We make small plastic and metal components for other firms, and want a product of our own for the toy trade.
It is a ready-to-fly quadcopter camera drone with propeller guards, for beginners who film in gardens and halls.

1. Volume is 30,000 a year. Factory cost is at most €45, without handset.
2. Our largest press takes a piece 330 mm square. Final assembly has screwdrivers and hand presses, and nobody there solders.
3. Ready to fly, it fits inside 560 x 560 x 170 mm and weighs at most 750 g.
4. It uses our stock battery: 7.4 V, 2,600 mAh, 90 x 34 x 18.5 mm, 113 g, with an XT30 power plug and a three-pin balance plug on leads. The customer changes it without tools. Allow for a tenth of swelling in thickness.
5. It flies for 12 minutes on a charge. Full thrust is at least 1.5 times its weight.
6. The camera gives 1280 x 720 video to a phone and to a micro SD card. It can look from level to 60° down, and stays level while the aircraft banks 25° either way. Rotor shake must not spoil the picture.
7. Standing on flat ground, the camera clears it by 15 mm in every pose.
8. Nothing breaks under 20 N upward at one landing point, 10 N sideways at one landing point, or a 13 N bump on a guard. The bumped guard must not touch its propeller.
9. It is flown in dry weather up to 35 °C.
10. It answers our 2.4 GHz handset at 200 m, and the pilot can tell nose from tail at dusk.
11. A blocked propeller shuts its drive down by itself.
12. Propellers, guards and landing gear can be replaced with a screwdriver at most.

## Design

**Twelve minutes from a given battery**

The battery fixes the power. It holds 7.4 V x 2.6 Ah = 19.2 Wh. If I leave a fifth in the cells, 12 minutes allows 15.4 Wh / 0.2 h = 77 W on average. I aim at 630 g, which is 6.2 N of weight or 1.55 N per rotor.

Ideal hover power is T^1.5 / √(2ρA). With 226 mm propellers that is 6.2 W each, 25 W in all, so the drives may waste two thirds of the 77 W. With 150 mm propellers the ideal rises to 37 W, and at the same efficiency the flight ends after 8 minutes. The 750 g limit is no place to settle either: there the large propellers need about 100 W and give 9 minutes. So the propellers are large and slow, and every piece is kept thin.

The rotors stand on a 246 mm square, which leaves 20 mm between neighbouring discs. With guards outside them the aircraft measures 503 mm each way.

At full throttle a rotor should give 2.7 N at 5,300 rpm, for which I allow 0.045 N m. Brushless motors could drive the propellers directly, but each needs its own three-phase controller, and €45 has to cover camera, battery and gimbal too. I take 180-size brushed motors, each switched by one transistor. Such a motor gives 0.008 N m at full throttle and idles at 38,000 rpm, so its stall torque is about 0.049 N m. Coupled directly, it would sit almost stalled.

One spur stage of 11 and 66 teeth, module 0.4, gives 6:1. The rotor then gets 0.048 N m less gear loss, which covers the need only if the gears lose under 6%. The pinion is hobbed brass and the wheel moulded acetal, at 15.4 mm centres. A moulded PA6-GF30 carrier holds both the motor's boss and the rotor's two 4 x 8 x 3 ball bearings, so one piece fixes the gear centres. The bearings sit 20 mm apart, centre to centre. Lift passes from the shaft through an E-clip and washer to the lower bearing.

The motor stands upright beside the rotor shaft, inboard. Since the aircraft flies only in dry weather, the domes have open vents. Air passes a gap of about 2 mm round the can, in the pod's floor, and leaves by slots in the leg cover.

**Arms, legs and guards that get knocked**

A single frame with its guards would be 503 mm across, and our press stops at 330. The two main shells, with four arms and rotor pods, are 291 mm square and fit. The guards become separate pieces, which the repair rule wants anyway.

The shells are ABS with 1.2 mm walls, parted 100 mm above the floor. Open channels would twist, so the upper shell closes each arm into a tube. Its tongues hang 2 mm below the seam, inside the lower walls and between cross frames, with 0.1 mm of play. A 20 N landing acts 67 mm outboard of the arm's neck: 1,340 N mm. Taken as a tube of 20 x 14 mm, the neck has a modulus of about 330 mm³, so it sees 4 MPa, where ABS bears about 40. It is more where a lamp window cuts the top, and that place has to be tested.

Skids under the body would stand narrow and in the camera's view. Four legs under the pods stand wide and also enclose the motors' lower ends. Each is a half shell with a screwed cover. Two 3 mm pegs take the shear, and two screws 17 mm apart hold it up. With 10 N at the foot along the line of the screws, one of them sees at most 10 x 85 / 17 = 50 N. That is about 2.5 MPa on its full thread in the plastic. A push inward tips the leg about its own edge, 5 mm from the screws: without the cover's help each sees 10 x 85 / 5 / 2 = 85 N, or 4.2 MPa.

A guard has three spokes and a rim 12.5 mm outside the blade tip. It is PA6-GF30, because ABS is less than half as stiff and the middle spoke passes only 8 mm under the tip. A 13 N bump at the middle of the rim acts 30 mm above the spoke's root: 390 N mm, or about 31 MPa there if the other spokes give no help, against some 100 MPa for the material.

**A camera that hangs still**

A camera fixed to the body would bank with it, so I need two driven axes. Two 4 g servos turn the roll and tilt axes, which cross inside the camera case. Even 40 g carried 10 mm off an axis asks for 0.004 N m, and the servos give 0.03 continuously. Travel is 30° each way in roll, and from 20° up to 70° down in tilt.

At hover the rotors turn at about 67 Hz and at full throttle at 88 Hz. Four hollow silicone dampers of about 0.35 N/mm each carry some 45 g, which puts the bounce at √(1,400 / 0.045) / 2π = 28 Hz, well below both. The body ends just behind the tilt axis, so the dampers stand behind the camera and the gimbal droops by an estimated 3°. The tilt servo takes that out.

**Battery, wires and closing up**

The battery slides in from the tail under the flight board. Its bay is 38 x 23 mm at the mouth and 36 x 21 at the far end, so a battery swollen to 20.4 mm still comes out. A thumb opens the latch, and a window in the keel lets the thumb push the battery. The XT30 socket is fixed in the tail, outside the bay.

As nobody solders on the line, every motor, lamp board and servo ends in a plug. Motor leads are 22 AWG with keyed, latching plugs, and battery leads 16 AWG. Of the gimbal's two leads, the camera's has a slack loop; one has three pins and the other four, so they cannot be swapped. Each motor has an 8 A fuse, and the controller limits it to 6 A. It stops all four motors if one stays at that limit below half duty for 0.3 s. A shorted motor transistor would still keep its propeller turning, so two main transistors in parallel stand ahead of all four. They open with the belly switch, and also whenever the controller stops the motors. At 6 mΩ each when hot, they make 20² x 0.003 = 1.2 W between them at full throttle and 0.5 W in hover. At some 50 K/W on the board's copper, 0.6 W warms each by 30 K. Lamps are blue in front and red behind, under milky polycarbonate windows, with a fifth lamp in the nose.

At this volume almost all the plastic is injection moulded, and the shells are parted so that most openings need no slides. The pinions, hubs, shafts and cone nuts come off the lathes.

Each drive is built on the bench, where shaft and bearings are pressed without loading the balls. Drives, lamps and board are screwed into the lower shell and plugged in, and the upper shell with its canopy is screwed on from below. Guards, legs and gimbal follow from outside, then propellers, battery and door. A propeller comes off with one cone nut, and a guard with two screws that are reached beside the leg.

One propeller of the wrong hand flips the aircraft at take-off, and moulded dimples only mark the hands. So each pod has a moulded collar round the shaft: low and narrow for the clockwise propellers, tall and wide for the others, whose hubs are 18 mm wide instead of 14. A wrong propeller lands on the collar and stands 5.6 mm too high. From 5.3 mm on, the nut no longer reaches the shaft's thread.

**Against the brief**

The changes named below, such as the guard's deeper spokes, are not yet in the model that follows, and they hold up its release. So do the heating tests of the battery plug and the main transistors.

- Volume: moulding and bar turning suit 30,000 a year; press and lathe hours must be worked out. Cost: not costed; brushed motors and our own gears serve it, but a priced parts list has to show the €45.
- Press and line: met, with 291 mm pieces and no soldering in final assembly.
- Size: met, at 503 x 503 x 150 mm of 560 x 560 x 170. Mass: met; I aim at 630 g, and my sum of the pieces comes nearer 670 g, still within the limit.
- Battery: met, including swelling: 20.4 mm passes the bay's 21.
- Flight time: to be tested. At 670 g the draw is about 84 W, and 12 minutes then eats into the reserve. If hover takes the 13 A that the wiring allows for, the battery is flat at 12 minutes.
- Thrust: 10.8 N is 1.75 times the weight, or 1.64 at 670 g and 1.54 with the trim below, for 5 s at a time; to be tested. In the half minute after such a burst it misses the 1.5: thrust goes with power^(2/3), so 15 A gives about 10.8 x 0.75^(2/3) = 8.9 N, or 1.36 times the weight at 670 g. Holding 1.5 takes 20 x (9.86 / 10.8)^1.5 = 17.4 A: the limit must rise to that if the plug's heating test allows, or the mass must fall. If hover takes 13 A, 15 A gives only (15 / 13)^(2/3) = 1.1 times, and 1.5 would take 13 x 1.5^1.5 = 24 A. That is beyond the plug's 20 A, so the mass must then fall in any case.
- Video format and both angles: met, as tilt reaches 70° down and roll 30°. Steadiness: to be tested.
- Ground clearance: met, about 19 mm against 15 at full roll with the dampers sagging.
- Landing and catching loads: low stresses by calculation at the arm's neck and the leg's screws; the pod's floor and the arm at its lamp window are to be tested. Guard: strong enough, but I estimate that 20 N bends it up to the blade, so it fends off slow bumps only. Contact at 13 N is to be tested. A beginner will hit people faster than that, and against such bumps the guard misses its purpose. So the spokes must be deeper, right into the pod, and pass lower under the blade, which costs grams; a bump at walking pace has to show by how much.
- Motor heat at 35 °C, radio range, lamps at dusk and the blocked-propeller stop: to be tested. Below 6 / 31 of full duty a blocked motor draws under 6 A and stays switched on, so the controller must trip at less current there.
- Repair: met; a leg with its cover takes four screws.

Some weak spots remain open. The centre of mass lies about 8 mm aft of the rotors' middle, and the controller trims it. The front pair can then give only 115 / 131 of the rear pair's thrust, so the rotors must move aft. Full throttle takes 20 A, which leaves the XT30 plug no margin in continuous use. It could burn, so the controller allows more than 15 A for 5 s only, and then holds the total to 15 A for half a minute. That is still above the 13 A that hover may take; a heating test has to confirm both limits. The belly switch parts the motor circuits from the battery by transistors alone, so pulling the battery plug is the one hard isolation. A main switch that breaks the 20 A itself must be added.

design.py (build123d, millimetres) builds the pieces and their assembly, and ends with product, the parts list, where each made piece names the folder of its shop programs. Part 1 of 3:

FILE: design.py
import functools
import math
from bisect import bisect
from itertools import accumulate

from build123d import *


# The nose points to -y, so the pilot's left is +x. A pod's own frame has u (X) outboard and v (Y) across.
WALL = 1.2
SEAM = 100  # where the shells meet, above the floor
ROTOR = 123  # half the side of the rotor square
FRONT_AIM, REAR_AIM = -45, 33  # the way that the left pods point
BLADE_ANGLES = (46, 132, 49, 122)  # front left, front right, rear right, rear left
SENSES = (-1, 1, -1, 1)  # -1: clockwise from above

# Pods: u, half width, lowest and highest point before the flat top and floor are cut, fullness above and below
NECK, POD_R, POD_TOP, POD_FLOOR = -38, 22.5, 121, 85
POD_ROWS = [(NECK, 11.2, 89.8, 105, 3, 3.6), (-33, 12, 86.4, 105.8, 2.8, 3.2), (-29, 13.5, 83.4, 108.5, 2.5, 2.8), (-24, 16, 80, 114, 2.3, 2.6),
            (-18, 18.8, 77.5, 120, 2.1, 2.3), (-10, 21.3, 76.3, 125.5, 2, 2.1), (POD_R, POD_R, 76, 128, 2, 2)]
VENT_ANGLES, VENT_W, VENT_R, VENT_Z = (-108, -36, 36, 108), 11, 17.5, 110
VENT_TONGUE, VENT_GAP = 9, 2.5  # the downwash enters under and beside the tongue at the back of each vent
MARK_D, MARK_R, POD_MARK_R, MARK_DEPTH = 1.6, 4.9, 10.5, 0.3  # one dimple on the clockwise propellers and their pods, two on the others
COLLARS = {-1: (8.4, 10.4, 122.8), 1: (10.7, 12.7, 129.1)}  # by sense: bore, width at the foot, top; a wrong propeller lands on it 5.6 mm too high for its nut to reach the thread

# Arms: sections (v, z) from seam to seam, at the neck and at the root
NECK_TOP = [(-11, SEAM), (-10.2, 102.4), (-5.5, 104.7), (5.5, 104.7), (10.2, 102.4), (11, SEAM)]
NECK_LOW = [(-11, SEAM), (-10.2, 93.5), (-5, 90.3), (5, 90.3), (10.2, 93.5), (11, SEAM)]
ARM_ROOT = {"front": -170, "rear": -135}
ARM_TOP = {"front": [(-17.5, SEAM), (-15, 111.5), (-6, 113.2), (24, 113.2), (38, 106), (40, SEAM)],
           "rear": [(0, SEAM), (1.3, 106), (7, 110.3), (23, 110.3), (29.8, 106), (31, SEAM)]}
ARM_LOW = {"front": [(-17.5, SEAM), (-16.6, 94.5), (-4, 90.3), (24, 90.3), (39, 95), (40, SEAM)],
           "rear": [(0, SEAM), (1, 94.5), (8, 90.3), (23, 90.3), (30, 94.5), (31, SEAM)]}
RIDGE_ROOT, RIDGE_TIP = -135, (-54, -11.2, SEAM)  # the wedge on the front arms' leading side
RIDGE_TOP = [(-21.5, SEAM), (-20.7, 106.5), (-12.5, 109.8), (-12.5, SEAM)]
RIDGE_LOW = [(-21.5, SEAM), (-20.7, 96.5), (-12, 94.3), (-12, SEAM)]
WINDOWS = {"front": ((-115, 7.8), (-57, 3), 10.5, 6), "rear": ((-91, 7.5), (-48, 1.2), 8.5, 6)}  # inner end, outer end, their widths

# Body: half of its plan at the seam
NOSE, TAIL = -75, 105
BODY_PLAN = [(10, NOSE), (16, -72), (43, 11), (42.5, 14), (38, 18), (28.5, 54), (28.5, 93), (25, TAIL)]
# Canopy: y, shoulder x and z, hood edge x and z, crest z
CANOPY_ROWS = [(-78, 11, 103.5, 5.5, 105.5, 106.3), (-60, 16.5, 111.5, 9.2, 115.6, 117.5), (-42, 22.3, 114.7, 12.4, 120.3, 123), (-24, 28.2, 115.3, 15.2, 123, 126.8),
               (-6, 34, 114, 17.5, 124, 129.3), (12, 39.5, 110, 19.8, 124, 130.7), (30, 36.5, 106.5, 22, 123, 131.2), (48, 31, 108, 23, 121, 131.2),
               (66, 27, 111, 18.5, 122.5, 129.7), (84, 25, 109, 13, 118.5, 123.5), (96, 23.5, 106.5, 10, 113, 116), (108, 22.5, 103, 8, 105, 106)]
NOSE_LEAN, HOOD_SEAM_Y = 17, 48
EYE_PLAN = [(11, -77), (17, -77), (25, -53), (20.8, -51.5), (18.2, -54.5), (11, -70.5)]
EYE_SILL, EYE_RISE = (-71, 102.5), 15  # the nose windows' lower edge is level up to this y and z, and then rises
# Centre of the upper shell, under the canopy: half plans at the seam and at the deck
DECK = 113.5
HUB_FOOT = [(19, -47), (33, 0), (33, 22), (25.5, 52), (23, 72), (19, 89)]
HUB_DECK = [(15, -46), (28, 0), (27, 22), (22, 52), (18.5, 72), (13, 85)]
# Belly: y, half width and height of its floor
BELLY_ROWS = [(NOSE - 1, 7, 96), (-44, 15, 93.5), (-21, 25, 89), (TAIL + 3, 30, 89)]
SHELF, KEEL = 89, 73

# Legs: z, half width, inboard face, seam, outboard face
LEG_ROWS = [(0, 7, 23.2, 28.3, 35.4), (12, 8.1, 22.2, 27.4, 36.2), (26, 9.9, 19, 24.5, 36), (40, 11.4, 14, 20, 34), (52, 12.6, 8, 15.3, 31.3), (61, 13.3, 1.5, 10.7, 28.7),
            (67, 13.8, -6, 7, 26.6), (71, 14.1, -13.5, 4.7, 25), (74, 14.4, -21.5, 3, 23.6), (77, 14.7, -26.7, 1.5, 22.2), (80, 15.1, -28.7, 0.2, 20.8), (POD_FLOOR, 16, -30, -2, 18.3)]
FOOT_DEPTH = 7
LEG_SCREWS = ((12, 26.7), (62, 10.2))  # height and the head's seat
LEG_FIX, LEG_SHELF = (3, 8.5), 2.2  # screws through a shelf into the pod
LEG_PEG, LEG_PEG_D, LEG_PEG_H = (11, 5), 3, 3  # two pegs plug into the pod's floor and take the shear
COVER_GUIDE, COVER_GUIDE_D = (-4, 13.2), 2.4  # two studs under the pod's floor locate the cover
OUTLETS, OUTLET_PITCH, OUTLET_W, OUTLET_Z = 6, 3.5, 1.9, ((66.5, 70.6), (72.2, 76))  # the cooling air leaves under the motor

# Guards lie on a shallow dish: it rises by GUARD_RISE at the rim, along u and along v
GUARD_R, GUARD_HALF_ARC, GUARD_Z, GUARD_RISE = 127, 52, 98.3, (30.5, 11.5)
RAIL_W, RAIL_H = 3, 5.4
SPOKE_ROWS = [(20.8, 4.2, 4.2), (27, 4, 5.2), (38, 3.4, 5.6), (52, 3, 5.6), (76, 2.7, 5.3), (100, 2.6, 5), (118, 2.6, 4.8), (GUARD_R, 2.6, 4.6)]  # radius, width, height
GUARD_SLOT = (4.5, 19.3, 96.5, 101.5)  # its back, half width, floor and roof
GUARD_FIX = (8, 16.7)  # beside the leg, where a driver reaches them

# Propeller: radius, leading edge v and z, trailing edge v and z, thickness
BLADE_ROWS = [(3, 4.5, 131.5, -4.5, 126.5, 3), (12, 7, 133, -9.5, 125.7, 2.3), (22, 10, 134, -13, 125.8, 1.8), (31, 11.5, 134.4, -14, 126.3, 1.6),
              (50, 10.2, 134.5, -12.5, 127.6, 1.4), (80, 8, 134.6, -9.2, 130, 1.1), (113, 5.4, 134.7, -5.5, 132.3, 0.9)]
PROP_FOOT, PROP_KEY, PROP_TOP = 123.5, 127.5, 135.5
PROP_HUBS = {-1: (14, 10.2, 7.2, PROP_FOOT), 1: (18, 14.1, 9.36, 130)}  # by sense, to run clear of its own collar: widths of hub, core and stem, and the web's lower edge
NUT_D, NUT_H, NUT_THREAD, NUT_DRILL = 12, 14.5, 7.5, 9.5
LOCK_RING, LOCK_SEAT = (7, 1), (9, 0.75)  # an O-ring, squeezed by a quarter, locks the nut, and its seat clears the propeller's gate: bore and cord, seat and depth

# Rotor drive
MODULE, PINION_TEETH, GEAR_TEETH, SHIFT, BACKLASH = 0.4, 11, 66, 0.3, 0.08
CENTRES = MODULE * (PINION_TEETH + GEAR_TEETH) / 2
MOTOR_D, MOTOR_FLATS, MOTOR_L, MOTOR_SHAFT, MOTOR_BOSS, MOTOR_HOLES = 20.4, 15.4, 32, 2, 6.15, 6  # 180-size can
MOTOR_FACE, MOTOR_TAG, MOTOR_AIR = 111, (-9.2, 4.5, -30), 2.2  # the air's way down the can
CARRIER_DECK, CARRIER_TOP, CARRIER_FOOT, PLATE = 102.5, 112.5, 89.5, 1.5
CARRIER_FIX, CARRIER_PEG = (-3, 15.3), (-9.8, 14.4)  # four screwed posts; the inboard pair ends in spigots that locate the carrier
CARRIER_BACK, CARRIER_BEVEL = -20.5, 1.2  # the motor's pocket is cut back and bevelled to clear the dome
SHAFT_D, BEARING_D, BEARING_W, RING_D = 4, 8, 3, 5.2  # MR84ZZ
SHAFT_FOOT, THREAD_FROM, SHAFT_TOP, SHAFT_FLATS, RELIEF = 86.9, 134.5, 141.5, 3.2, 1.2
FLATS_FROM = CARRIER_TOP  # the flats end in the shoulders that the nut clamps hub and propeller on
SLIP, CRUSH_RIB, END_FLOAT, WASHER_T = 0.05, 0.1, 0.3, 0.5
CLIP_D, CLIP_GROOVE, CLIP_T = 7, 3.2, 0.6  # E-clip, DIN 6799; it carries the lift
CLIP_Z = CARRIER_FOOT - END_FLOAT - WASHER_T - CLIP_T
HUB_NOSE, HUB_FLANGE, HUB_L, HUB_D, HUB_FLATS, HUB_FLANGE_D = 0.5, 1.1, 4.7, 7, 6, 8.5
GEAR_W, PINION_W, PINION_BORE, PINION_LEAD, PINION_Z = 3.2, 4, 1.98, 0.2, 113.2  # the pinion is pressed until the ram meets the shaft's end

# Tapping screws of 2 mm and their bosses
PILOT, CLEAR, BOSS, HEAD_BORE, TUBE, SPIGOT = 1.6, 2.3, 4.6, 4.3, 6.6, 3.6
SEAT, GUARD_SEAT = 97, 95.2
ARM_SCREWS = {"front": [(-43, 0), (-124, -7), (-137, 19)], "rear": [(-42.5, 0), (-76, -2.4), (-98, 9.5)]}
POD_SCREW, NOSE_SCREW = (-32.5, 0), (0, -66)
CANOPY_SCREWS = [(0, -30), (11, 68), (-11, 68)]

# The arms close into tubes: tongues of the upper shell stand inside the lower one's walls, and key between its frames
ARM_RIBS, RIB_T = {"front": (-52, -66, -80, -94, -108), "rear": (-52, -64, -76, -88)}, 1.1
TONGUES = {"front": (3, 5), "rear": (2, 4)}  # how many, from the neck inward, on the leading and the trailing wall
TONGUE_T, TONGUE_H, TONGUE_PLAY = 1.2, 2, 0.1
ARM_FLOOR, FLOOR_FROM = 1.7, {"front": -135, "rear": -105}  # the channels' thicker floors lead the melt to the pods

# Battery bay and door
BAY_W, BAY_H, BAY_L, BAY_DRAFT = 38, 23, 112, 1  # each wall closes in by the draft over the length; a pack that has swollen by a tenth still slides
BAY_FRONT, BAY_FLOOR = TAIL - BAY_L, KEEL + WALL
ROOF = BAY_FLOOR + BAY_H + WALL
PACK = (34, 90, 18.5)
BATTERY_PAD, BAROMETER_FOAM = (20, 12, 12, 1.5), (6, 6, 3, 1)  # soft open-cell polyurethane: length, width, thickness, corner
PACK_Y = BAY_FRONT + 0.75 * BATTERY_PAD[2]  # the pad is squeezed, and presses with 9 N at most
PACK_END = PACK_Y + PACK[1] + 0.1  # its end leans with the floor
THUMB_WINDOW = (15, 24, 72)  # in the keel: the thumb slides the pack out, and air reaches it; width, front and back
PACK_STOP = (18, 77, 86.5)  # the door's flat stop: width, bottom and top
HINGE, KNUCKLE_D, PIN_D, PIN_L = (0, TAIL + 2.2, KEEL - 1), 4, 1.5, 30
EAR_X, KNUCKLE_X = (11, 15), (6, 10.8)
DOOR_Y, DOOR_OPEN = TAIL + 0.2, 266  # open, it lies against the keel
LATCH_W, LATCH_T, LATCH_ROOT, LATCH_BEND, LATCH_R = 12, 1.4, 2, (96, 91.8), 1  # a hairpin spring: the centre and inner radius of its bend
LATCH_BARB, LATCH_TAB, LATCH_STOP = (102.8, ROOF - WALL + 0.75), (109, 95.6, 15), 93.5  # the barb's edge; the tab's end, underside and width; the ledge that stops it
LATCH_WINDOW, CHEEK_X = (99, 103.3), 9
# The XT30 socket is fixed in the tail, above the door: the pack's lead comes out by a notch, and no lead lies in the bay
XT30_W, XT30_H, XT30_L, XT30_NOSE, XT30_GRIP, XT30_PITCH, XT30_SLEEVE = 10.2, 5.2, 11, 6, 5, 5, 5
XT30_WAIST = (-9.4, -8, 0.5)  # the groove round the socket, from its face, and its depth
POWER_AT, CRADLE_TOP = (-13.5, TAIL, ROOF + 0.4 + XT30_H / 2), SEAM + 2.5
LEAD_D, LEAD_Z = 3, 89.5  # 16 AWG silicone; where it leaves the pack
BALANCE_AT = (15.5, 98.5, BAY_FLOOR + 0.1)
SPRUE_POST, DECK_SPRUE, PEG_TOP = (0, 11), (0, -8), CARRIER_DECK + 0.6

# Boards
BOARD_W, BOARD_L, BOARD_T, BOARD_Y, BOARD_Z = 45, 70, 1.2, 15, 103.6
BOARD_TOP, BOARD_FRONT, BOARD_REAR = BOARD_Z + BOARD_T, BOARD_Y - BOARD_L / 2, BOARD_Y + BOARD_L / 2
BOARD_SCREWS = [(side * 16, BOARD_Y + way * 12.5) for way in (-1, 1) for side in (1, -1)]
GROMMET_HOLE, GROMMET_LIP, SPACER_D, SPACER_END = 4, 1, 3, 0.8  # the spacers stand out of the board by less than the lips, which are squeezed
PACK_PADS = ((2.8, BOARD_REAR - 3.5), (-2.8, BOARD_REAR - 3.5))
AERIAL_PAD, BAROMETER, DECK_OPENING = (-17, 21.5), (0, 0), (37, 12, 63)  # the opening's width, front and back
PIN_PITCH, SOCKET_L, SOCKET_H, PLUG_OUT = 1.25, 5.5, 3.5, 2.2
MOTOR_SOCKET, MOTOR_PLUG, MOTOR_PITCH, MOTOR_PLUG_OUT = (9.65, 9.9, 4.4), (6.85, 14, 3.2), 3, 7.5  # Micro-Fit 3.0, single row
MOTOR_SOCKET_X, LAMP_SOCKET_X, NOSE_SOCKET_X, ROLL_SOCKET_X, CAMERA_SOCKET_Y = 16.7, 8.6, 3.3, -2.65, 18.5
BELLY_SOCKET_X, BELLY_SOCKETS, SWITCH_AT = -30, {3: 2, 4: CAMERA_SOCKET_Y}, (24, 10.5)  # pins: y; three for the roll servo, four for the camera
LAMP_L, LAMP_W, LAMP_T, LAMP_Z, LAMP_PEG, LAMP_PAD = 38, 7, 1, 97.4, 11, (-17, 1.4)
NOSE_LAMP, NOSE_LAMP_AT, NOSE_LAMP_PEG, NOSE_LAMP_PADS = (30, 9), (0, -57, 100.8), -6, ((4.7, 2.5), (7.5, 2.5))  # pads: plus, return

# Gimbal: the roll and tilt axes cross at GIMBAL_AT
GIMBAL_AT, GIMBAL_ROLL = (0.0, -77.5, 45), 8.5
DAMPERS = [(0, -56), (15, -42), (0, -26), (-15, -42)]
TRAY_Z, TRAY_H, TRAY_R, PLATE_Z, PLATE_R = 80, 6, 8.5, 64, 8.5
DAMPER_D, DAMPER_NECK, DAMPER_FLANGE, DAMPER_BORE = 12, 6.6, 9.2, 4
DAMPER_WALL, DAMPER_SEAT = 0.7, (7.8, 1)  # silicone of 30 Shore A; the seats hold its flat shoulders off the plates, so that they flex: 0.35 N/mm
BRACKET_POSTS = [(36, -20, NECK_LOW[2][1]), (21.5, -13, SHELF)]
BRACKET_STAY, STRUT_T = (25.5, 91.6), 2.2  # x and z of the tip of the stay that rises from each side lobe to the arm
SERVO_L, SERVO_W, SERVO_H, SERVO_END, SERVO_BOSS, SERVO_BOSS_H, SPLINE_D, SPLINE_H = 18, 8, 16, 4, 6, 2.5, 3.9, 3.5
YOKE_X, YOKE_KNEE, YOKE_BAR, YOKE_Z = (22.5, 31.3), (19, 18.5), (19.5, 28), (-4, 7)
ROLL_FACE = GIMBAL_AT[1] + YOKE_BAR[1] + 0.4 + WALL  # the top of the roll servo's case
HOUSING_SCREWS = [(7.9, -46.5), (-7.9, -34.5)]
BARREL_SCREW, BARREL_D, DRIVE_BARREL, IDLE_BARREL = (25.4, 12.5), 14.6, (29, 37, 13.6), 34  # the drive barrel's step, end, outer size
CASE_W, CASE_H, CASE_D, LENS_Z, NECK_D, NECK_END = 37, 26.6, 17.4, 3, 11, 25.5
TILT_FACE = CASE_W / 2 - WALL - 0.2
LENS_D, LENS_END, LENS_BORE = 18.6, -16, 10.2
CASE_VENTS, CASE_VENT_PITCH = 10, 2.1
CASE_SCREWS = [(13.5, -7.2), (-14.3, 13)]
SENSOR_SCREWS, WIFI_SCREWS = [(-5.1, LENS_Z + 5.1), (-5.1, LENS_Z - 5.1)], [(-13.5, -5.8), (8, -6.2)]
CARD_X, CAMERA_BOARD_Y, CAMERA_BOARD_T, BEZEL_SEAT = -3, 5.2, 0.8, LENS_END + 2.6
RIBBON_X, RIBBON_W, RIBBON_SOCKET, TILT_SOCKET_AT = -2.8, 12.5, (3.5, 2), (-10.5, 4)  # 24 ways at 0.5 mm pitch; its sockets' depth and height
SMALL_PILOT, SMALL_CLEAR, SMALL_BOSS, SMALL_HEAD = 1.3, 2, 3.8, 3.6  # for tapping screws of 1.7 mm


UP = (Align.CENTER, Align.CENTER, Align.MIN)
DOWN = (Align.CENTER, Align.CENTER, Align.MAX)
PODS = [Location((sx * ROTOR, sy * ROTOR, 0), (0, 0, aim if sx > 0 else 180 - aim)) for sx, sy, aim in ((1, -1, FRONT_AIM), (-1, -1, FRONT_AIM), (-1, 1, REAR_AIM), (1, 1, REAR_AIM))]
ARMS = {"front": PODS[0], "rear": PODS[3]}
GIMBAL = Location(GIMBAL_AT, (0, GIMBAL_ROLL, 0))
LEG_PLANE = Plane((0, 0, 0), x_dir=(0, 0, 1), z_dir=(1, 0, 0))


def both(shape):
    """A shape of the left side, and its mirror image."""
    return [shape, shape.mirror(Plane.YZ)]


def pairs(points):
    return [(side * x, *rest) for x, *rest in points for side in (1, -1)]


def across(point):
    """A point of a pod, and its twin on the other side of the arm."""
    return [point, (point[0], -point[1])]


def whole(half):
    """A symmetric outline from its right half."""
    return [*half, *((-x, y) for x, y in reversed(half))]


def inset(points, by, closed=True):
    """A polyline moved to its left, with mitred corners."""
    normals = [Vector(a[1] - b[1], b[0] - a[0]).normalized() for a, b in zip(points, [*points[1:], points[0]])]
    if not closed:
        normals = [*normals[:-1], normals[-2], normals[0]]
    moved = [Vector(*p) + (normals[k - 1] + normals[k]) * (by / (1 + normals[k - 1].dot(normals[k]))) for k, p in enumerate(points)]
    return [(p.X, p.Y) for p in moved]


def ring(points, z):
    return Wire.make_polygon([(x, y, z) for x, y in points])


def prism(points, z0, z1, draft=1.0):
    """An anticlockwise outline at z0, drawn to z1 with draft."""
    return Solid.make_loft([ring(points, z0), ring(inset(points, abs(z1 - z0) * math.tan(math.radians(draft))), z1)], ruled=True)


def oblong(x0, x1, y0, y1):
    return [(x0, y0), (x1, y0), (x1, y1), (x0, y1)]


def slab(x0, x1, y0, y1, z0, z1):
    return Solid.make_box(x1 - x0, y1 - y0, z1 - z0, Plane((x0, y0, z0)))


def peg(x, y, z0, z1, d, draft=0.6):
    """A boss or a cored hole of diameter d at z0 that narrows toward z1."""
    length = abs(z1 - z0)
    return Solid.make_cone(d / 2, d / 2 - length * math.tan(math.radians(draft)), length, Plane((x, y, z0), z_dir=(0, 0, z1 - z0)))


def rod(start, end, d, draft=0.0):
    """A round bar in any direction; with draft it narrows toward its end."""
    way = Vector(end) - Vector(start)
    if draft:
        return Solid.make_cone(d / 2, d / 2 - way.length * math.tan(math.radians(draft)), way.length, Plane(start, z_dir=way))
    return Solid.make_cylinder(d / 2, way.length, Plane(start, z_dir=way))


def tapered(face, height, draft=1.0):
    """A sketch of lines and arcs, drawn along its normal with draft."""
    return Solid.extrude_taper(face, face.normal_at() * height, draft)


def spot(place, *point):
    """A point of a pod or of the gimbal, in the product's frame."""
    return tuple((place * Pos(*point)).position)


def section(x, y0, y1, z0, z1, n_top, n_low, mid, slope, side):
    """The upper (side 1) or lower half of a superellipse across X, which leans in from its widest line at mid by slope."""
    y, half = (y0 + y1) / 2, (y1 - y0) / 2
    high, power = (z1 - mid, n_top) if side > 0 else (z0 - mid, n_low)
    lean = min(slope * abs(high), 0.6 * half)
    turns = [k * math.pi / 400 for k in range(401)]
    rise = [abs(math.sin(t)) ** (2 / power) if 0 < k < 400 else 0 for k, t in enumerate(turns)]
    fine = [Vector(x, y + (half - lean * r) * math.copysign(abs(math.cos(t)) ** (2 / power), math.cos(t)), mid + high * r) for t, r in zip(turns, rise)]
    run = [0, *accumulate((b - a).length for a, b in zip(fine, fine[1:]))]
    spots = [(bisect(run, s := run[-1] * k / 12) - 1, s) for k in range(1, 12)]
    points = [fine[0], *(fine[i] + (fine[i + 1] - fine[i]) * ((s - run[i]) / (run[i + 1] - run[i])) for i, s in spots), fine[-1]]
    ways = [Vector(0, -lean, way * high).normalized() * (run[-1] / 12) for way in (1, -1)]
    return Wire([Edge.make_spline(points, ways, parameters=list(range(13)), scale=False), Edge.make_line((x, y0, mid), (x, y1, mid))])


def domed(row, depth):
    """Rows that close an end over depth."""
    x, y0, y1, z0, z1, n_top, n_low, mid = row
    return [(x + depth * (1 - math.sqrt(1 - f * f)), y0 * f, y1 * f, mid + (z0 - mid) * f, mid + (z1 - mid) * f, n_top, n_low, mid)
            for f in (0.12, 0.2, 0.3, 0.4, 0.5, 0.6, 0.7, 0.8, 0.87, 0.93, 0.97, 0.99, 1)]


def even(rows, count):
    """Rows at even steps, on curves that pass through the given ones and never overshoot them."""
    steps = [math.hypot(b[0] - a[0], max(abs(v - u) for u, v in zip(a[1:5], b[1:5]))) for a, b in zip(rows, rows[1:])]
    rates = [[(v - u) / h for u, v in zip(a, b)] for a, b, h in zip(rows, rows[1:], steps)]
    slopes = [rates[0], *([2 * p * q / (p + q) if p * q > 0 else 0 for p, q in zip(a, b)] for a, b in zip(rates, rates[1:])), rates[-1]]
    out = []
    for i in range(count):
        s, k = i * sum(steps) / (count - 1), 0
        while k < len(steps) - 1 and s > steps[k]:
            s, k = s - steps[k], k + 1
        t, h = s / steps[k], steps[k]
        out.append([(1 + 2 * t) * (1 - t) ** 2 * a + t * (1 - t) ** 2 * h * p + t * t * (3 - 2 * t) * b + t * t * (t - 1) * h * q
                    for a, b, p, q in zip(rows[k], rows[k + 1], slopes[k], slopes[k + 1])])
    return out


def hollowed(rows, wall):
    """The rows of the room inside a wall."""
    near = [(rows[max(k - 1, 0)], rows[min(k + 1, len(rows) - 1)]) for k in range(len(rows))]
    return [(r[0], *(r[i] + wall * math.hypot(1, (b[i] - a[i]) / (b[0] - a[0])) * (1 if i % 2 else -1) for i in range(1, 5)), *r[5:]) for r, (a, b) in zip(rows, near)]


def half_body(rows, side, past, at=Plane.XY):
    """One half of a smooth solid through rows; a room reaches past the widest line."""
    near = [(rows[max(k - 1, 0)], rows[min(k + 1, len(rows) - 1)]) for k in range(len(rows))]
    steep = [min(math.hypot(1, (b[2] - a[2]) / (b[0] - a[0])), 4) for a, b in near]
    return Solid.make_loft([at * section(*r[:7], r[7] - side * past, math.tan(math.radians(1.5)) * s, side) for r, s in zip(rows, steep)])


@functools.cache
def pod_form(side, wall=0.0):
    """The dome (side 1) or the bowl of a pod; with a wall, the room inside it."""
    first, *middle, last = hollowed([(u, -w, w, z0, z1, a, b, SEAM) for u, w, z0, z1, a, b in POD_ROWS], wall)
    rows = even([(first[0] - bool(wall), *first[1:]), *middle, *domed((last[0] - wall, *last[1:]), wall - POD_R)[::-1]], 20)
    flat = Plane.XY.offset(POD_TOP - wall if side > 0 else POD_FLOOR + wall)
    return half_body(rows, side, bool(wall)).split(flat, Keep.BOTTOM if side > 0 else Keep.TOP)


def leg_rows(wall=0.0):
    first, *middle, last = hollowed([(z, -w, w, inner, outer, 2.2, 2.6, seam) for z, w, inner, seam, outer in LEG_ROWS], wall)
    return even([*domed((first[0] + wall, *first[1:]), FOOT_DEPTH - wall), *middle, (last[0] + bool(wall), *last[1:])], 30)


@functools.cache
def leg_form(side, wall=0.0):
    """The outboard (side 1) or the inboard half of a leg."""
    return half_body(leg_rows(wall), side, bool(wall), LEG_PLANE)


def arm_section(u, points, wall):
    """Upright sides, rounded shoulders and a flat between them."""
    side = 1 if points[2][1] > SEAM else -1
    p = [Vector(u, v, z) for v, z in inset(points, -side * wall, closed=False)]
    for end, beside in ((0, 1), (5, 4)):
        p[end] += (p[beside] - p[end]) * ((SEAM - side * bool(wall) - p[end].Z) / (p[beside].Z - p[end].Z))
    shoulder = lambda a, b: Edge.make_three_point_arc(a, (a + b) / 2 + Vector(0, 0, side * 0.22 * abs(a.Z - b.Z)), b)
    return Wire([Edge.make_line(p[0], p[1]), shoulder(p[1], p[2]), Edge.make_line(p[2], p[3]), shoulder(p[3], p[4]), Edge.make_line(p[4], p[5]), Edge.make_line(p[5], p[0])])


@functools.cache
def arm_form(which, side, wall=0.0):
    """The top (side 1) or the channel of a left arm; with a wall, the room inside it."""
    neck, root = (NECK_TOP, ARM_TOP[which]) if side > 0 else (NECK_LOW, ARM_LOW[which])
    arm = Solid.make_loft([arm_section(ARM_ROOT[which], root, wall), arm_section(NECK - WALL / 2 * bool(wall), neck, wall)], ruled=True)
    if which == "front":
        base = Wire.make_polygon([(RIDGE_ROOT, v, z - side * (z == SEAM and wall < 0)) for v, z in (RIDGE_TOP if side > 0 else RIDGE_LOW)])
        arm = arm.fuse(Pos(0, 1.1 * wall, -side * wall) * Solid.make_loft([base, Vertex(*RIDGE_TIP)], ruled=True))
    return ARMS[which] * arm


def canopy_section(row, wall, slope):
    y, sx, sz, hx, hz, crest = row
    lift = min(1.2, 0.3 * (hz - sz))
    half = [(sx + 0.9 * (sz - 96), 96), (sx, sz), (hx + 1.3, hz - lift / 2), (hx - 1.1, hz + lift / 2), (0, crest)]
    drop = wall * (math.hypot(1, slope) - 1)
    p = [Vector(x, y, z - drop) for x, z in inset(half, wall, closed=False)[:4]]
    q = [Vector(-v.X, y, v.Z) for v in reversed(p)]
    return Wire([*(Edge.make_line(a, b) for a, b in zip(p, p[1:])), Edge.make_three_point_arc(p[3], (0, y, crest - wall - drop), q[0]),
                 *(Edge.make_line(a, b) for a, b in zip(q, [*q[1:], p[0]]))])


@functools.cache
def canopy_form(wall=0.0):
    """The hump with its raised hood; with a wall, the room inside it."""
    near = [(CANOPY_ROWS[max(k - 1, 0)], CANOPY_ROWS[min(k + 1, len(CANOPY_ROWS) - 1)]) for k in range(len(CANOPY_ROWS))]
    hump = Solid.make_loft([canopy_section(r, wall, (b[5] - a[5]) / (b[0] - a[0])) for r, (a, b) in zip(CANOPY_ROWS, near)])
    sides = prism(inset(whole(BODY_PLAN), wall), SEAM - bool(wall), 134, 3)
    nose = Plane((0, NOSE + wall, SEAM + 1), z_dir=(0, math.cos(math.radians(NOSE_LEAN)), -math.sin(math.radians(NOSE_LEAN))))
    return (hump & sides).solid().split(nose, Keep.TOP)


@functools.cache
def hub_form(wall=0.0):
    """The centre of the upper shell."""
    return Solid.make_loft([ring(inset(whole(HUB_FOOT), wall), SEAM - bool(wall)), ring(inset(whole(HUB_DECK), wall), DECK - wall)], ruled=True)


@functools.cache
def belly_form(wall=0.0):
    """The shallow tub under the canopy."""
    ribs = [Wire.make_polygon([(x, y, z + wall) for x, z in ((-w, floor), (w, floor), (w + 30, floor + 15), (-w - 30, floor + 15))]) for y, w, floor in BELLY_ROWS]
    plan = BODY_PLAN if wall else [*BODY_PLAN[:-1], (BODY_PLAN[-1][0] - 0.6, TAIL + 2)]
    tub = Solid.make_loft(ribs, ruled=True) & prism(inset(whole(plan), wall), SEAM + bool(wall), KEEL, 5)
    return tub.solid().split(Plane.XZ.offset(-TAIL), Keep.TOP)


def dish(u, v):
    """The height of a guard's middle."""
    return GUARD_Z + (GUARD_RISE[0] * u * u + GUARD_RISE[1] * v * v) / GUARD_R ** 2 * (0.8 + 0.2 * (u * u + v * v) / GUARD_R ** 2)


def rail_section(u, v, way, width, height):
    """A guard's rail: drafted sides and a rounded top."""
    tilt = dish(u + math.cos(way), v + math.sin(way)) - dish(u, v)
    p = [Vector(u + s * math.cos(way), v + s * math.sin(way), dish(u, v) + tilt * s + h)
         for s, h in ((-width / 2, -height / 2), (width / 2, -height / 2), (width / 2 - 0.15, height / 2 - 0.6), (0, height / 2), (0.15 - width / 2, height / 2 - 0.6))]
    return Wire([Edge.make_line(p[0], p[1]), Edge.make_line(p[1], p[2]), Edge.make_three_point_arc(*p[2:]), Edge.make_line(p[4], p[0])])


def blade_line(row, lift):
    """Three points of a blade's section: leading edge, middle, trailing edge, lift above its camber line."""
    r, lv, lz, tv, tz, thick = row
    chord = math.hypot(lv - tv, lz - tz)
    land = lift * 0.35
    return [Vector(r, lv, lz + land), Vector(r, 0.56 * lv + 0.44 * tv, 0.56 * lz + 0.44 * tz + 0.04 * chord + lift * thick / 2), Vector(r, tv, tz + land)]


def blade_section(row):
    top, low = blade_line(row, 1), blade_line(row, -1)
    return Wire([Edge.make_three_point_arc(*top), Edge.make_line(top[2], low[2]), Edge.make_three_point_arc(*low[::-1]), Edge.make_line(low[0], top[0])])


def window_length(which):
    return math.dist(*WINDOWS[which][:2])


def window_place(which):
    """On the flat of a left arm's top, at the window's inner end, with X along the window; in the pod's frame."""
    height = lambda u: NECK_TOP[2][1] + (ARM_TOP[which][2][1] - NECK_TOP[2][1]) * (u - NECK) / (ARM_ROOT[which] - NECK)
    a, b = (Vector(u, v, height(u)) for u, v in WINDOWS[which][:2])
    return Plane(a, x_dir=b - a, z_dir=(height(0) - height(1), 0, 1)).location


def lamp_place(which):
    """An arm's LED board, under its window; in the pod's frame."""
    (u0, v0), (u1, v1) = WINDOWS[which][:2]
    return Location(((u0 + u1) / 2, (v0 + v1) / 2, LAMP_Z), (0, 0, math.degrees(math.atan2(v1 - v0, u1 - u0))))


def twins(place):
    """A place on the left side, and the one that mirrors it for a symmetric piece."""
    plane = Plane(place)
    flip = lambda v: (-v.X, v.Y, v.Z)
    return [place, Plane(flip(plane.origin), x_dir=flip(plane.x_dir), z_dir=flip(plane.z_dir)).location]


def window_plate(which, grow, z0, z1, ends=0.0):
    """A window's outline, grown all round and at its ends."""
    wide, narrow = (w / 2 + grow for w in WINDOWS[which][2:])
    x0, x1 = -grow - ends, window_length(which) + grow + ends
    with BuildPart() as plate:
        with BuildSketch(Plane.XY.offset(z0)) as outline:
            Polygon((x0, -wide), (x1, -narrow), (x1, narrow), (x0, wide), align=None)
            fillet(outline.vertices(), 2.4 + grow)
        extrude(amount=z1 - z0)
    return plate.part


SHELL_SCREWS = pairs([spot(ARMS[which], *p, 0)[:2] for which in ARMS for p in ARM_SCREWS[which]])
POD_SCREWS = [spot(pod, *POD_SCREW, 0)[:2] for pod in PODS]
GUARD_SCREWS = [spot(pod, *p, 0)[:2] for pod in PODS for p in across(GUARD_FIX)]
LEG_FIXINGS = [spot(pod, *p, 0)[:2] for pod in PODS for p in across(LEG_FIX)]
CARRIER_POSTS = [*across(CARRIER_FIX), *across(CARRIER_PEG)]
LAMPS = [place for which in ARMS for place in twins(ARMS[which] * lamp_place(which))]


def spigot(x, y):
    return peg(x, y, SEAM + 0.5, SEAM - 1.5, SPIGOT)


def guard_slot(grow=0.0):
    back, half, floor, roof = GUARD_SLOT
    return slab(back - grow, 30, -half - grow, half + grow, floor - grow, roof + grow)


def vents():
    """The pockets round a dome."""
    pocket = prism(oblong(VENT_R, 28, -VENT_W / 2, VENT_W / 2), VENT_Z, POD_TOP + 2, -2)
    return [Rot(0, 0, angle) * pocket for angle in VENT_ANGLES]


def marks(sense, z, radius=MARK_R):
    """The dimples that pair a propeller with its pod."""
    return [Rot(0, 0, angle) * peg(0, radius, z, z - MARK_DEPTH, MARK_D, 30) for angle in ((0,) if sense < 0 else (-15, 15))]


def pod_room(side, wall):
    """The room in a dome or a bowl; a frame with a throat stiffens the neck."""
    half = [(4.5, 92.3), (8, 94.5), (8.8, SEAM + 0.8)] if side < 0 else [(8.8, SEAM - 0.8), (8, 101.5), (4.5, 102.7)]
    throat = Plane.YZ.offset(NECK - 2) * prism(whole(half), 0, 4, 0)
    return pod_form(side, wall).split(Plane.YZ.offset(NECK + WALL / 2), Keep.TOP).fuse(throat)


@functools.cache
def upper_form(wall=0.0):
    """Four arm tops with their domes round a raised centre; with a wall, the room under them."""
    centre = prism(inset(whole(HUB_DECK), 3), SEAM - 5, DECK + 5, 0)
    arms = [arm_form(which, 1, wall).cut(centre).solids().sort_by(SortBy.VOLUME)[-1] for which in ARMS]
    dome = pod_room(1, wall) if wall else pod_form(1)
    return hub_form(wall).fuse(*(side for arm in arms for side in both(arm)), *(pod * dome for pod in PODS))


def along_wall(which, side, levels):
    """A strip along a left arm's leading (side -1) or trailing wall. levels: z, its two ends, and its two faces, measured in from the seam."""
    neck, root = (points[0 if side < 0 else -1][0] for points in (NECK_TOP, ARM_TOP[which]))
    at = lambda u, deep: (u, neck + (root - neck) * (u - NECK) / (ARM_ROOT[which] - NECK) - side * deep)
    return ARMS[which] * Solid.make_loft([ring([at(u0, near), at(u1, near), at(u1, far), at(u0, far)], z) for z, u0, u1, near, far in levels], ruled=True)


def arm_tongues():
    """The ledges under the arms' shoulders, and the tongues that hang from them."""
    ledges, tongues, gap, near = [], [], RIB_T / 2 + TONGUE_PLAY / 2, WALL + TONGUE_PLAY
    far = lambda z: near + TONGUE_T + (z - SEAM) * math.tan(math.radians(1))
    for which in ARMS:
        for side, count in zip((-1, 1), TONGUES[which]):
            frames = (NECK - 0.1, *ARM_RIBS[which][:count])
            ledges += both(along_wall(which, side, [(SEAM - 2, NECK, frames[-1], -1, far(SEAM - 2)), (DECK, NECK, frames[-1] - 0.3, -1, far(DECK))]))
            for u0, u1 in zip(frames, frames[1:]):
                tongues += both(along_wall(which, side, [(SEAM, u0 - gap, u1 + gap, near, far(SEAM)), (SEAM - TONGUE_H, u0 - gap - 0.1, u1 + gap + 0.1, near + 0.3, far(SEAM - TONGUE_H))]))
    return ledges, tongues


def make_upper_shell():
    ledges, tongues = arm_tongues()
    vent_tongue = prism(oblong(VENT_R - WALL, VENT_R + 1, -VENT_TONGUE / 2, VENT_TONGUE / 2), VENT_Z + VENT_GAP, POD_TOP, -2)
    with BuildPart() as room:
        add(upper_form(WALL))
        add([*ledges, *(pod * Rot(0, 0, angle) * vent_tongue for pod in PODS for angle in VENT_ANGLES)], mode=Mode.SUBTRACT)
        add([peg(x, y, DECK, SEAM - 2, BOSS + 0.3) for x, y in (*SHELL_SCREWS, *POD_SCREWS)], mode=Mode.SUBTRACT)
        add([peg(x, y, POD_TOP, SEAM - 2, BOSS + 0.3) for x, y in GUARD_SCREWS], mode=Mode.SUBTRACT)
    with BuildPart() as shell:
        add(upper_form())
        add(room.part, mode=Mode.SUBTRACT)
        add([*tongues, *(spigot(x, y) for x, y in (*SHELL_SCREWS, *POD_SCREWS))])
        add(peg(*DECK_SPRUE, DECK - 0.5, POD_TOP, 4))  # what stays of the sprue, under the canopy
        add([pod * peg(0, 0, POD_TOP - 0.6, COLLARS[sense][2], COLLARS[sense][1]) for pod, sense in zip(PODS, SENSES)])  # they admit only the right propeller
        holes = [peg(x, y, SEAM - 1.5, SEAM + (3.8 if abs(x) > 55 else 6), PILOT) for x, y in (*SHELL_SCREWS, *POD_SCREWS)]
        holes += [peg(x, y, GUARD_SLOT[3], SEAM + 11.5, PILOT) for x, y in GUARD_SCREWS]
        for pod, sense in zip(PODS, SENSES):
            bore, _, top = COLLARS[sense]
            bores = [peg(0, 0, top, POD_TOP - 4, bore), rod((-CENTRES, 0, POD_TOP - 4), (-CENTRES, 0, POD_TOP), 3.2)]  # the propeller's stem; oil hole over the motor's shaft
            holes += [pod * cut for cut in (*vents(), guard_slot(), *bores, *marks(sense, POD_TOP, POD_MARK_R))]
        add(holes, mode=Mode.SUBTRACT)
        for which in ARMS:
            panel = window_plate(which, 2.6, -0.3, 1, 5) - window_plate(which, 2, -1, 2, 5)
            for place in twins(ARMS[which] * window_place(which)):
                add([place * panel, place * window_plate(which, 0.15, -WALL - 0.5, 1)], mode=Mode.SUBTRACT)  # panel line and window
        width, front, back = DECK_OPENING
        with BuildSketch(Plane.XY.offset(DECK - WALL - 0.2)):  # opening for the board's tall parts
            with Locations((0, (front + back) / 2)):
                RectangleRounded(width, back - front, 6)
            with Locations(*CANOPY_SCREWS):
                Circle(CLEAR / 2)
        extrude(amount=3, mode=Mode.SUBTRACT)
        add(lead_notch(), mode=Mode.SUBTRACT)
    return shell.part


def lead_notch():
    """The battery leads pass the back of the upper shell's centre."""
    return prism(oblong(POWER_AT[0] - 5, POWER_AT[0] + 5, 82, 92), SEAM - 1, SEAM + 5, 3)


def socket_notch():
    """The canopy's tail shuts the power socket into its cradle."""
    x, y, z = POWER_AT
    return prism(oblong(x - XT30_W / 2 - 0.3, x + XT30_W / 2 + 0.3, y - 4, y + 1), SEAM - 1, z + XT30_H / 2 + 0.1)


EYE_PLANE = Plane((0, *EYE_SILL), x_dir=(1, 0, 0), z_dir=(0, -math.sin(math.radians(EYE_RISE)), math.cos(math.radians(EYE_RISE))))


def eye_form(play=0.0):
    return prism(inset(EYE_PLAN, play), EYE_SILL[1], SEAM + 20, -2).split(EYE_PLANE, Keep.TOP)


def make_canopy():
    with BuildPart() as room:
        add(canopy_form(WALL))
        add(peg(*NOSE_SCREW, 135, SEAM - 2, BOSS + 0.8), mode=Mode.SUBTRACT)
        add([peg(x, y, 135, DECK, BOSS + 0.3) for x, y in CANOPY_SCREWS], mode=Mode.SUBTRACT)
    with BuildPart() as canopy:
        add(canopy_form())
        add(slab(-22, 22, HOOD_SEAM_Y - 0.4, HOOD_SEAM_Y + 0.4, 118, 135).cut(canopy_form(0.3)), mode=Mode.SUBTRACT)  # line across the hood
        add(room.part, mode=Mode.SUBTRACT)
        add([arm for which in ARMS for arm in both(arm_form(which, 1, -0.15).split(Plane.YZ.offset(12), Keep.TOP))], mode=Mode.SUBTRACT)  # collars
        add([*both(eye_form()), socket_notch()], mode=Mode.SUBTRACT)
        add(spigot(*NOSE_SCREW))
        add([peg(*NOSE_SCREW, SEAM - 1.5, SEAM + 8, PILOT), *(peg(x, y, DECK, DECK + 9, PILOT) for x, y in CANOPY_SCREWS)], mode=Mode.SUBTRACT)
    return canopy.part


def make_nose_window_left():
    with BuildPart() as window:
        add(canopy_form(-0.3))
        add(eye_form(0.1), mode=Mode.INTERSECT)
        add(canopy_form(WALL), mode=Mode.SUBTRACT)
    return window.part


def make_nose_window_right():
    with BuildPart() as window:
        add(mirror(make_nose_window_left(), Plane.YZ, mode=Mode.PRIVATE))
    return window.part


def arm_window(which):
    with BuildPart() as window:
        add(window_plate(which, 0, -WALL - 0.1, 0.2))
        add(window_plate(which, 1.1, -WALL - 1.2, -WALL - 0.05))  # flange, bonded under the arm's top
        add(window_plate(which, -WALL, -WALL - 2, -1), mode=Mode.SUBTRACT)
    return window.part


def make_front_window():
    return arm_window("front")


def make_rear_window():
    return arm_window("rear")


def motor_outline(grow=0.0):
    with BuildSketch() as outline:
        Circle(MOTOR_D / 2 + grow)
        Rectangle(MOTOR_FLATS + 2 * grow, 30, mode=Mode.INTERSECT)
    return outline.sketch.face()


@functools.cache
def lower_form(wall=0.0):
    """Tub, arm channels and bowls; with a wall, the room inside them."""
    arms = [arm_form(which, -1, wall).split(Plane.YZ.offset(10), Keep.TOP) for which in ARMS]
    bowl = pod_room(-1, wall) if wall else pod_form(-1)
    return belly_form(wall).fuse(*(side for arm in arms for side in both(arm)), *(pod * bowl for pod in PODS))


def tunnel(wall=0.0):
    """The outside of the battery tunnel, drafted up and down from the tub's floor."""
    plan = oblong(-BAY_W / 2 - 1.5 + wall, BAY_W / 2 + 1.5 - wall, BAY_FRONT - 1.5 + wall, TAIL + 5)
    halves = prism(plan, SHELF + WALL / 2, KEEL + wall).fuse(prism(plan, SHELF + WALL / 2, ROOF - wall))
    return halves.split(Plane.XZ.offset(-TAIL), Keep.TOP)


def bay():
    """The battery's room; it has draft all round for the slide."""
    mouth = lambda y, less: Wire.make_polygon([(x, y, z) for x, z in oblong(less - BAY_W / 2, BAY_W / 2 - less, BAY_FLOOR + less, BAY_FLOOR + BAY_H - less)])
    return Solid.make_loft([mouth(BAY_FRONT, BAY_DRAFT), mouth(TAIL, 0)], ruled=True)


def socket_width(pins):
    return PIN_PITCH * (pins - 1) + 3


def belly_plan(pins, grow):
    half, y = socket_width(pins) / 2 + grow, BELLY_SOCKETS[pins]
    return oblong(BELLY_SOCKET_X - SOCKET_H / 2 - grow, BELLY_SOCKET_X + SOCKET_H / 2 + grow, y - half, y + half)


def belly_pads():
    """They hold the gimbal's two sockets on the open flank, where fingers reach the plugs."""
    return [prism(belly_plan(pins, WALL + 0.2), SHELF + 2.5, z) for pins in BELLY_SOCKETS for z in (SHELF, SHELF + SOCKET_L)]


def belly_pockets():
    return [prism(belly_plan(pins, 0.1), SHELF, SHELF + SOCKET_L + 1, -0.6) for pins in BELLY_SOCKETS]


def switch_openings():
    """The window for its lever, and its pocket."""
    x, y = SWITCH_AT
    return [slab(x - 1.25, x + 1.25, y - 2.5, y + 2.5, SHELF - 0.5, SHELF + WALL + 0.1), prism(oblong(x - 2.3, x + 2.3, y - 4.4, y + 4.4), SHELF + WALL, SHELF + 6, -0.6)]


def bay_openings():
    """The thumb's window in the keel, and the window in the roof that the latch catches in."""
    width, front, back = THUMB_WINDOW
    with BuildSketch(Plane.XY.offset(KEEL)) as window:
        with Locations((0, (front + back) / 2)):
            SlotOverall(back - front, width, rotation=90)
    return [tapered(window.sketch.face(), WALL + BAY_DRAFT + 0.5, 3), prism(oblong(-LATCH_W / 2 - 0.5, LATCH_W / 2 + 0.5, *LATCH_WINDOW), ROOF - WALL - 0.5, ROOF + 1, -1)]


def cradle():
    """On the tunnel's roof, for the power socket."""
    x, half = POWER_AT[0], XT30_W / 2 + 0.1 + WALL
    return prism(oblong(x - half, x + half, TAIL - XT30_L, TAIL - WALL - 0.3), ROOF - 0.5, CRADLE_TOP, 0.6).fuse(slab(x - half, x + half, TAIL - 2, TAIL - 0.5, ROOF - 0.5, SEAM))


def cradle_pocket():
    """A rib stands in the socket's groove and takes the plug's push and pull."""
    (x, y, z), (y0, y1, deep) = POWER_AT, XT30_WAIST
    rooms = ((y - XT30_L - 1, y + y0 + 0.1, 0), (y + y0 - 1, y + y1 + 1, deep), (y + y1 - 0.1, y, 0))
    return [prism(oblong(x - XT30_W / 2 - 0.05 + less, x + XT30_W / 2 + 0.05 - less, a, b), z - XT30_H / 2 + less, CRADLE_TOP + 1, -0.6) for a, b, less in rooms]


def floor_opening():
    """Motor, leads, cooling air and the shaft's clip pass a bowl's floor, and the leg's pegs plug into it."""
    with BuildPart() as opening:
        with BuildSketch(Plane.XY.offset(POD_FLOOR - 1)):
            with Locations((-CENTRES - 0.5, 0)):
                RectangleRounded(MOTOR_FLATS + 2 * MOTOR_AIR + 1, MOTOR_D + 2 * MOTOR_AIR, 8)
            with Locations((-3, 0)):
                SlotOverall(15, 9)
            with Locations(*across(LEG_PEG)):
                Circle(LEG_PEG_D / 2 + SLIP)
        extrude(amount=4)
    return opening.solids()


def arm_floor(which):
    u, share = FLOOR_FROM[which], (FLOOR_FROM[which] - NECK) / (ARM_ROOT[which] - NECK)
    (near, z), (far, _) = NECK_LOW[2:4]
    inner = [(u, v + (root - v) * share) for v, (root, _) in zip((near, far), ARM_LOW[which][2:4])]
    return ARMS[which] * prism([inner[0], (NECK, near), (NECK, far), inner[1]], SHELF, z + ARM_FLOOR)

def make_lower_shell():
    with BuildPart() as posts:  # in each bowl: for the carrier, the leg and the guard
        add([peg(u, v, POD_FLOOR, SEAM + 1.5, BOSS + 0.4) for u, v in CARRIER_POSTS])
        add([peg(u, v, POD_FLOOR, POD_FLOOR + 6.5, BOSS) for u, v in across(LEG_FIX)])
        add([peg(u, v, POD_FLOOR, GUARD_SLOT[2], TUBE + 0.2) for u, v in across(GUARD_FIX)])
    with BuildPart() as room:
        add(lower_form(WALL))
        add([pod * post for pod in PODS for post in posts.solids()], mode=Mode.SUBTRACT)
        add([peg(x, y, SHELF - 4, SEAM + 2, TUBE + 0.3) for x, y in (*SHELL_SCREWS, *POD_SCREWS, NOSE_SCREW)], mode=Mode.SUBTRACT)
        add([peg(x, y, z, z + 6, BOSS) for x, y, z in pairs(BRACKET_POSTS)], mode=Mode.SUBTRACT)
        add([lamp * peg(x, 0, SHELF - LAMP_Z, 0, d) for lamp in LAMPS for x, d in ((0, BOSS), (LAMP_PEG, 3.2))], mode=Mode.SUBTRACT)
        for which in ARMS:  # frames across the channels
            ribs = [(ARMS[which] * prism(oblong(u - RIB_T / 2, u + RIB_T / 2, -25, 35), SHELF, SEAM + 2, 0.6)).cut(arm_form(which, -1, WALL + 1.4), slab(0, 200, -200, 200, SEAM - 0.2, 110)) for u in ARM_RIBS[which]]
            add([side for rib in (*ribs, arm_floor(which)) for side in both(rib)], mode=Mode.SUBTRACT)
        add(prism(oblong(BAY_W / 2, SWITCH_AT[0] + 3.4, SWITCH_AT[1] - 5.5, SWITCH_AT[1] + 5.5), SHELF, SHELF + 5), mode=Mode.SUBTRACT)
    with BuildPart() as shell:
        add(lower_form())
        add(room.part, mode=Mode.SUBTRACT)
        add([tunnel(), cradle(), *belly_pads()])
        add([bay(), *bay_openings(), *cradle_pocket(), *belly_pockets(), *switch_openings()], mode=Mode.SUBTRACT)
        add([peg(x, y, ROOF - 0.5, BOARD_Z - SPACER_END, BOSS) for x, y in BOARD_SCREWS])
        add([pod * peg(u, v, POD_FLOOR, POD_FLOOR - 2, COVER_GUIDE_D, 8) for pod in PODS for u, v in across(COVER_GUIDE)])
        x, y, z = NOSE_LAMP_AT
        add([peg(x, y, 95, z, BOSS), peg(x + NOSE_LAMP_PEG, y, 95, z, 3.2), peg(x + NOSE_LAMP_PEG, y, z, z + 1.5, 1.8)])
        add([lamp * peg(LAMP_PEG, 0, 0, 1.5, 1.8) for lamp in LAMPS])
        add([pod * peg(u, v, SEAM, CARRIER_DECK, BOSS - 0.2) for pod in PODS for u, v in CARRIER_POSTS])
        add([pod * peg(u, v, CARRIER_DECK, PEG_TOP, SPIGOT, 8) for pod in PODS for u, v in across(CARRIER_PEG)])
        add([pod * cut for pod in PODS for cut in (guard_slot(), *floor_opening())], mode=Mode.SUBTRACT)
        for side in (1, -1):  # ears of the door's hinge
            x0, x1 = sorted(side * x for x in EAR_X)
            add([rod((x0, *HINGE[1:]), (x1, *HINGE[1:]), KNUCKLE_D), slab(x0, x1, TAIL - 3, HINGE[1], HINGE[2] - 0.3, HINGE[2] + KNUCKLE_D / 2)])
        add(peg(*SPRUE_POST, ROOF - 0.5, PEG_TOP, 4.4))  # what stays of the sprue
        holes = [rod((-PIN_L, *HINGE[1:]), (PIN_L, *HINGE[1:]), PIN_D - 0.04)]
        for x, y in (*SHELL_SCREWS, *POD_SCREWS, NOSE_SCREW):
            holes += [peg(x, y, SHELF - 4, SEAT, HEAD_BORE + 0.2), rod((x, y, SEAT), (x, y, SEAM), CLEAR), peg(x, y, SEAM, SEAM - 1.7, SPIGOT + 0.2)]
        for x, y in GUARD_SCREWS:
            holes += [peg(x, y, POD_FLOOR - 1, GUARD_SEAT, HEAD_BORE + 0.2), rod((x, y, GUARD_SEAT), (x, y, SEAM), CLEAR)]
        for u, v in across(GUARD_FIX):  # these counterbores are opened outward, where they would leave a feather edge
            notch = Location((u, v, 0), (0, 0, math.degrees(math.atan2(v, u)))) * prism(oblong(0, 6, -2, 2), POD_FLOOR - 1, GUARD_SEAT - 2)
            holes += [pod * notch for pod in PODS]
        holes += [peg(x, y, POD_FLOOR, POD_FLOOR + 5.3, PILOT) for x, y in LEG_FIXINGS]
        holes += [peg(x, y, z, z + 5.2, PILOT) for x, y, z in pairs(BRACKET_POSTS)]
        holes += [pod * peg(u, v, top, top - 9, PILOT) for pod in PODS for at, top in ((CARRIER_FIX, CARRIER_DECK), (CARRIER_PEG, PEG_TOP)) for u, v in across(at)]
        holes += [lamp * peg(0, 0, 0, -6, PILOT) for lamp in LAMPS]
        holes += [peg(x, y, BOARD_Z - SPACER_END, ROOF - 0.4, PILOT) for x, y in BOARD_SCREWS]
        holes.append(peg(*NOSE_LAMP_AT, NOSE_LAMP_AT[2] - 5.5, PILOT))
        add(holes, mode=Mode.SUBTRACT)
    return shell.part


def latch_line(out):
    """A face of the hairpin in (y, z), out from its inside: where it leaves the door, and three points of its bend."""
    (y, z), r = LATCH_BEND, LATCH_R + out
    return [(DOOR_Y, z - LATCH_R - 0.15 - out * LATCH_ROOT / LATCH_T), *((y + r * math.cos(a), z + r * math.sin(a)) for a in map(math.radians, (270, 195, 120)))]


def pack_stop(wall=0.0):
    """A hollow block on the door, whose flat end holds the pack against its pad; with a wall, its recess."""
    width, bottom, top = PACK_STOP
    with BuildSketch(Plane.XZ.offset(-DOOR_Y - WALL)) as outline:
        with Locations((0, (bottom + top) / 2)):
            RectangleRounded(width - 2 * wall, top - bottom - 2 * wall, 2.5 - wall)
    return tapered(outline.sketch.face(), DOOR_Y + WALL - PACK_END - wall)


def make_battery_door():
    (barb_y, barb_z), (end, under, tab_w), top = LATCH_BARB, LATCH_TAB, LATCH_TAB[1] + WALL
    outer, inner, outward = latch_line(LATCH_T), latch_line(0), Plane((0, DOOR_Y, 0), x_dir=(-1, 0, 0), z_dir=(0, 1, 0))
    with BuildPart() as door:
        with BuildSketch(Plane.XZ.offset(-DOOR_Y)):
            with Locations((0, (BAY_FLOOR + 0.2 + ROOF) / 2)):
                RectangleRounded(BAY_W + 2 * WALL, ROOF - BAY_FLOOR - 0.2, 1.5)
            for width, z in ((LATCH_W, inner[0][1]), (tab_w, LATCH_STOP)):  # the latch's notch; its step stops the tab
                with Locations((0, z)):
                    Rectangle(width + 1, 10, align=(Align.CENTER, Align.MIN), mode=Mode.SUBTRACT)
            with Locations((POWER_AT[0], LEAD_Z - LEAD_D / 2 - 0.5)):  # the notch for the pack's lead
                RectangleRounded(2 * LEAD_D + 0.8, 20, LEAD_D / 2, align=(Align.CENTER, Align.MIN), mode=Mode.SUBTRACT)
        extrude(amount=-WALL)
        add(pack_stop())
        fillet(door.faces().sort_by(Axis.Y)[0].edges(), 0.8)
        add(pack_stop(WALL), mode=Mode.SUBTRACT)
        for x0, x1 in (KNUCKLE_X, [-x for x in KNUCKLE_X[::-1]]):
            add([rod((x0, *HINGE[1:]), (x1, *HINGE[1:]), KNUCKLE_D - 0.2), slab(x0, x1, DOOR_Y + 0.3, HINGE[1], HINGE[2], BAY_FLOOR + 1.5)])
        with BuildSketch(Plane.YZ):  # hairpin latch: the thumb presses its tab down
            with BuildLine():
                root = Vector(outer[0]) + (Vector(outer[1]) - Vector(outer[0])).normalized() * 1.2
                Polyline(inner[1], inner[0], (DOOR_Y, outer[0][1] - 1))
                TangentArc(root, (DOOR_Y, outer[0][1] - 1), tangent=Vector(outer[0]) - root)  # fillet at its root
                Line(root, outer[1])
                ThreePointArc(*outer[1:])
                Polyline(outer[3], (barb_y - 0.4, barb_z), (barb_y, barb_z), (barb_y, top + 0.04), (DOOR_Y, top), (DOOR_Y, under), (barb_y - 2.2, under - 0.06), inner[3])
                ThreePointArc(*inner[1:])
            make_face()
        extrude(amount=LATCH_W / 2, both=True)
        add(outward * prism(oblong(-tab_w / 2, tab_w / 2, under, top), 0, end - DOOR_Y, 0.6))
        for x in (-CHEEK_X, CHEEK_X):
            add(outward * prism(oblong(x - 0.6, x + 0.6, 92, 97.8), WALL / 2, end + 0.6 - DOOR_Y, 0.6))  # cheeks guard the tab, and stop the open door
        add(rod((-PIN_L, *HINGE[1:]), (PIN_L, *HINGE[1:]), PIN_D + 0.2), mode=Mode.SUBTRACT)
    return door.part


def make_leg():
    with BuildPart() as room:
        add(leg_form(1, WALL))
        add(Solid.make_loft([Wire.make_polygon([(u, v, h) for v, h in oblong(-20, 20, POD_FLOOR - t, POD_FLOOR + 2)]) for u, t in ((-5, LEG_SHELF - 0.08), (25, LEG_SHELF + 0.22))]), mode=Mode.SUBTRACT)
        add([rod((45, 0, z), (seat - 4, 0, z), BOSS + 0.4, 0.6) for z, seat in LEG_SCREWS], mode=Mode.SUBTRACT)
    with BuildPart() as leg:
        add(leg_form(1))
        add(room.part, mode=Mode.SUBTRACT)
        for z, seat in LEG_SCREWS:
            add(rod((seat - 5, 0, z), (seat + PLATE, 0, z), TUBE + 0.4), mode=Mode.SUBTRACT)
            add(rod((seat + PLATE, 0, z), (seat + (7.5 if z < 30 else 11), 0, z), PILOT, 0.6), mode=Mode.SUBTRACT)
        with BuildSketch(Plane.XY.offset(POD_FLOOR)):
            with Locations(*across(LEG_PEG)):
                Circle(LEG_PEG_D / 2)
        extrude(amount=LEG_PEG_H)
        chamfer(leg.edges().group_by(Axis.Z)[-1], 0.5)
        with Locations(*[(u, v, POD_FLOOR) for u, v in across(LEG_FIX)]):
            Hole(CLEAR / 2, LEG_SHELF + 0.5)
    return leg.part


def outlets():
    places = [OUTLET_PITCH * (k - (OUTLETS - 1) / 2) for k in range(OUTLETS)]
    return [Plane.YZ * prism(oblong(v - OUTLET_W / 2, v + OUTLET_W / 2, *row), 1, -30, -0.6) for v in places for row in OUTLET_Z]


def make_leg_cover():
    with BuildPart() as room:
        add(leg_form(-1, WALL))
        add([rod((seat - 20, 0, z), (seat + 6, 0, z), TUBE + 0.3, 0.6) for z, seat in LEG_SCREWS], mode=Mode.SUBTRACT)
    with BuildPart() as cover:
        add(leg_form(-1))
        add([room.part, *outlets()], mode=Mode.SUBTRACT)
        for z, seat in LEG_SCREWS:
            add(rod((seat - 3, 0, z), (seat + PLATE, 0, z), TUBE - 0.6))
            add(rod((seat + PLATE, 0, z), (seat + 8, 0, z), TUBE + 0.4), mode=Mode.SUBTRACT)
            add([rod((seat - 20, 0, z), (seat, 0, z), HEAD_BORE + 0.3, 0.6), rod((seat, 0, z), (seat + 5, 0, z), CLEAR)], mode=Mode.SUBTRACT)
    return cover.part
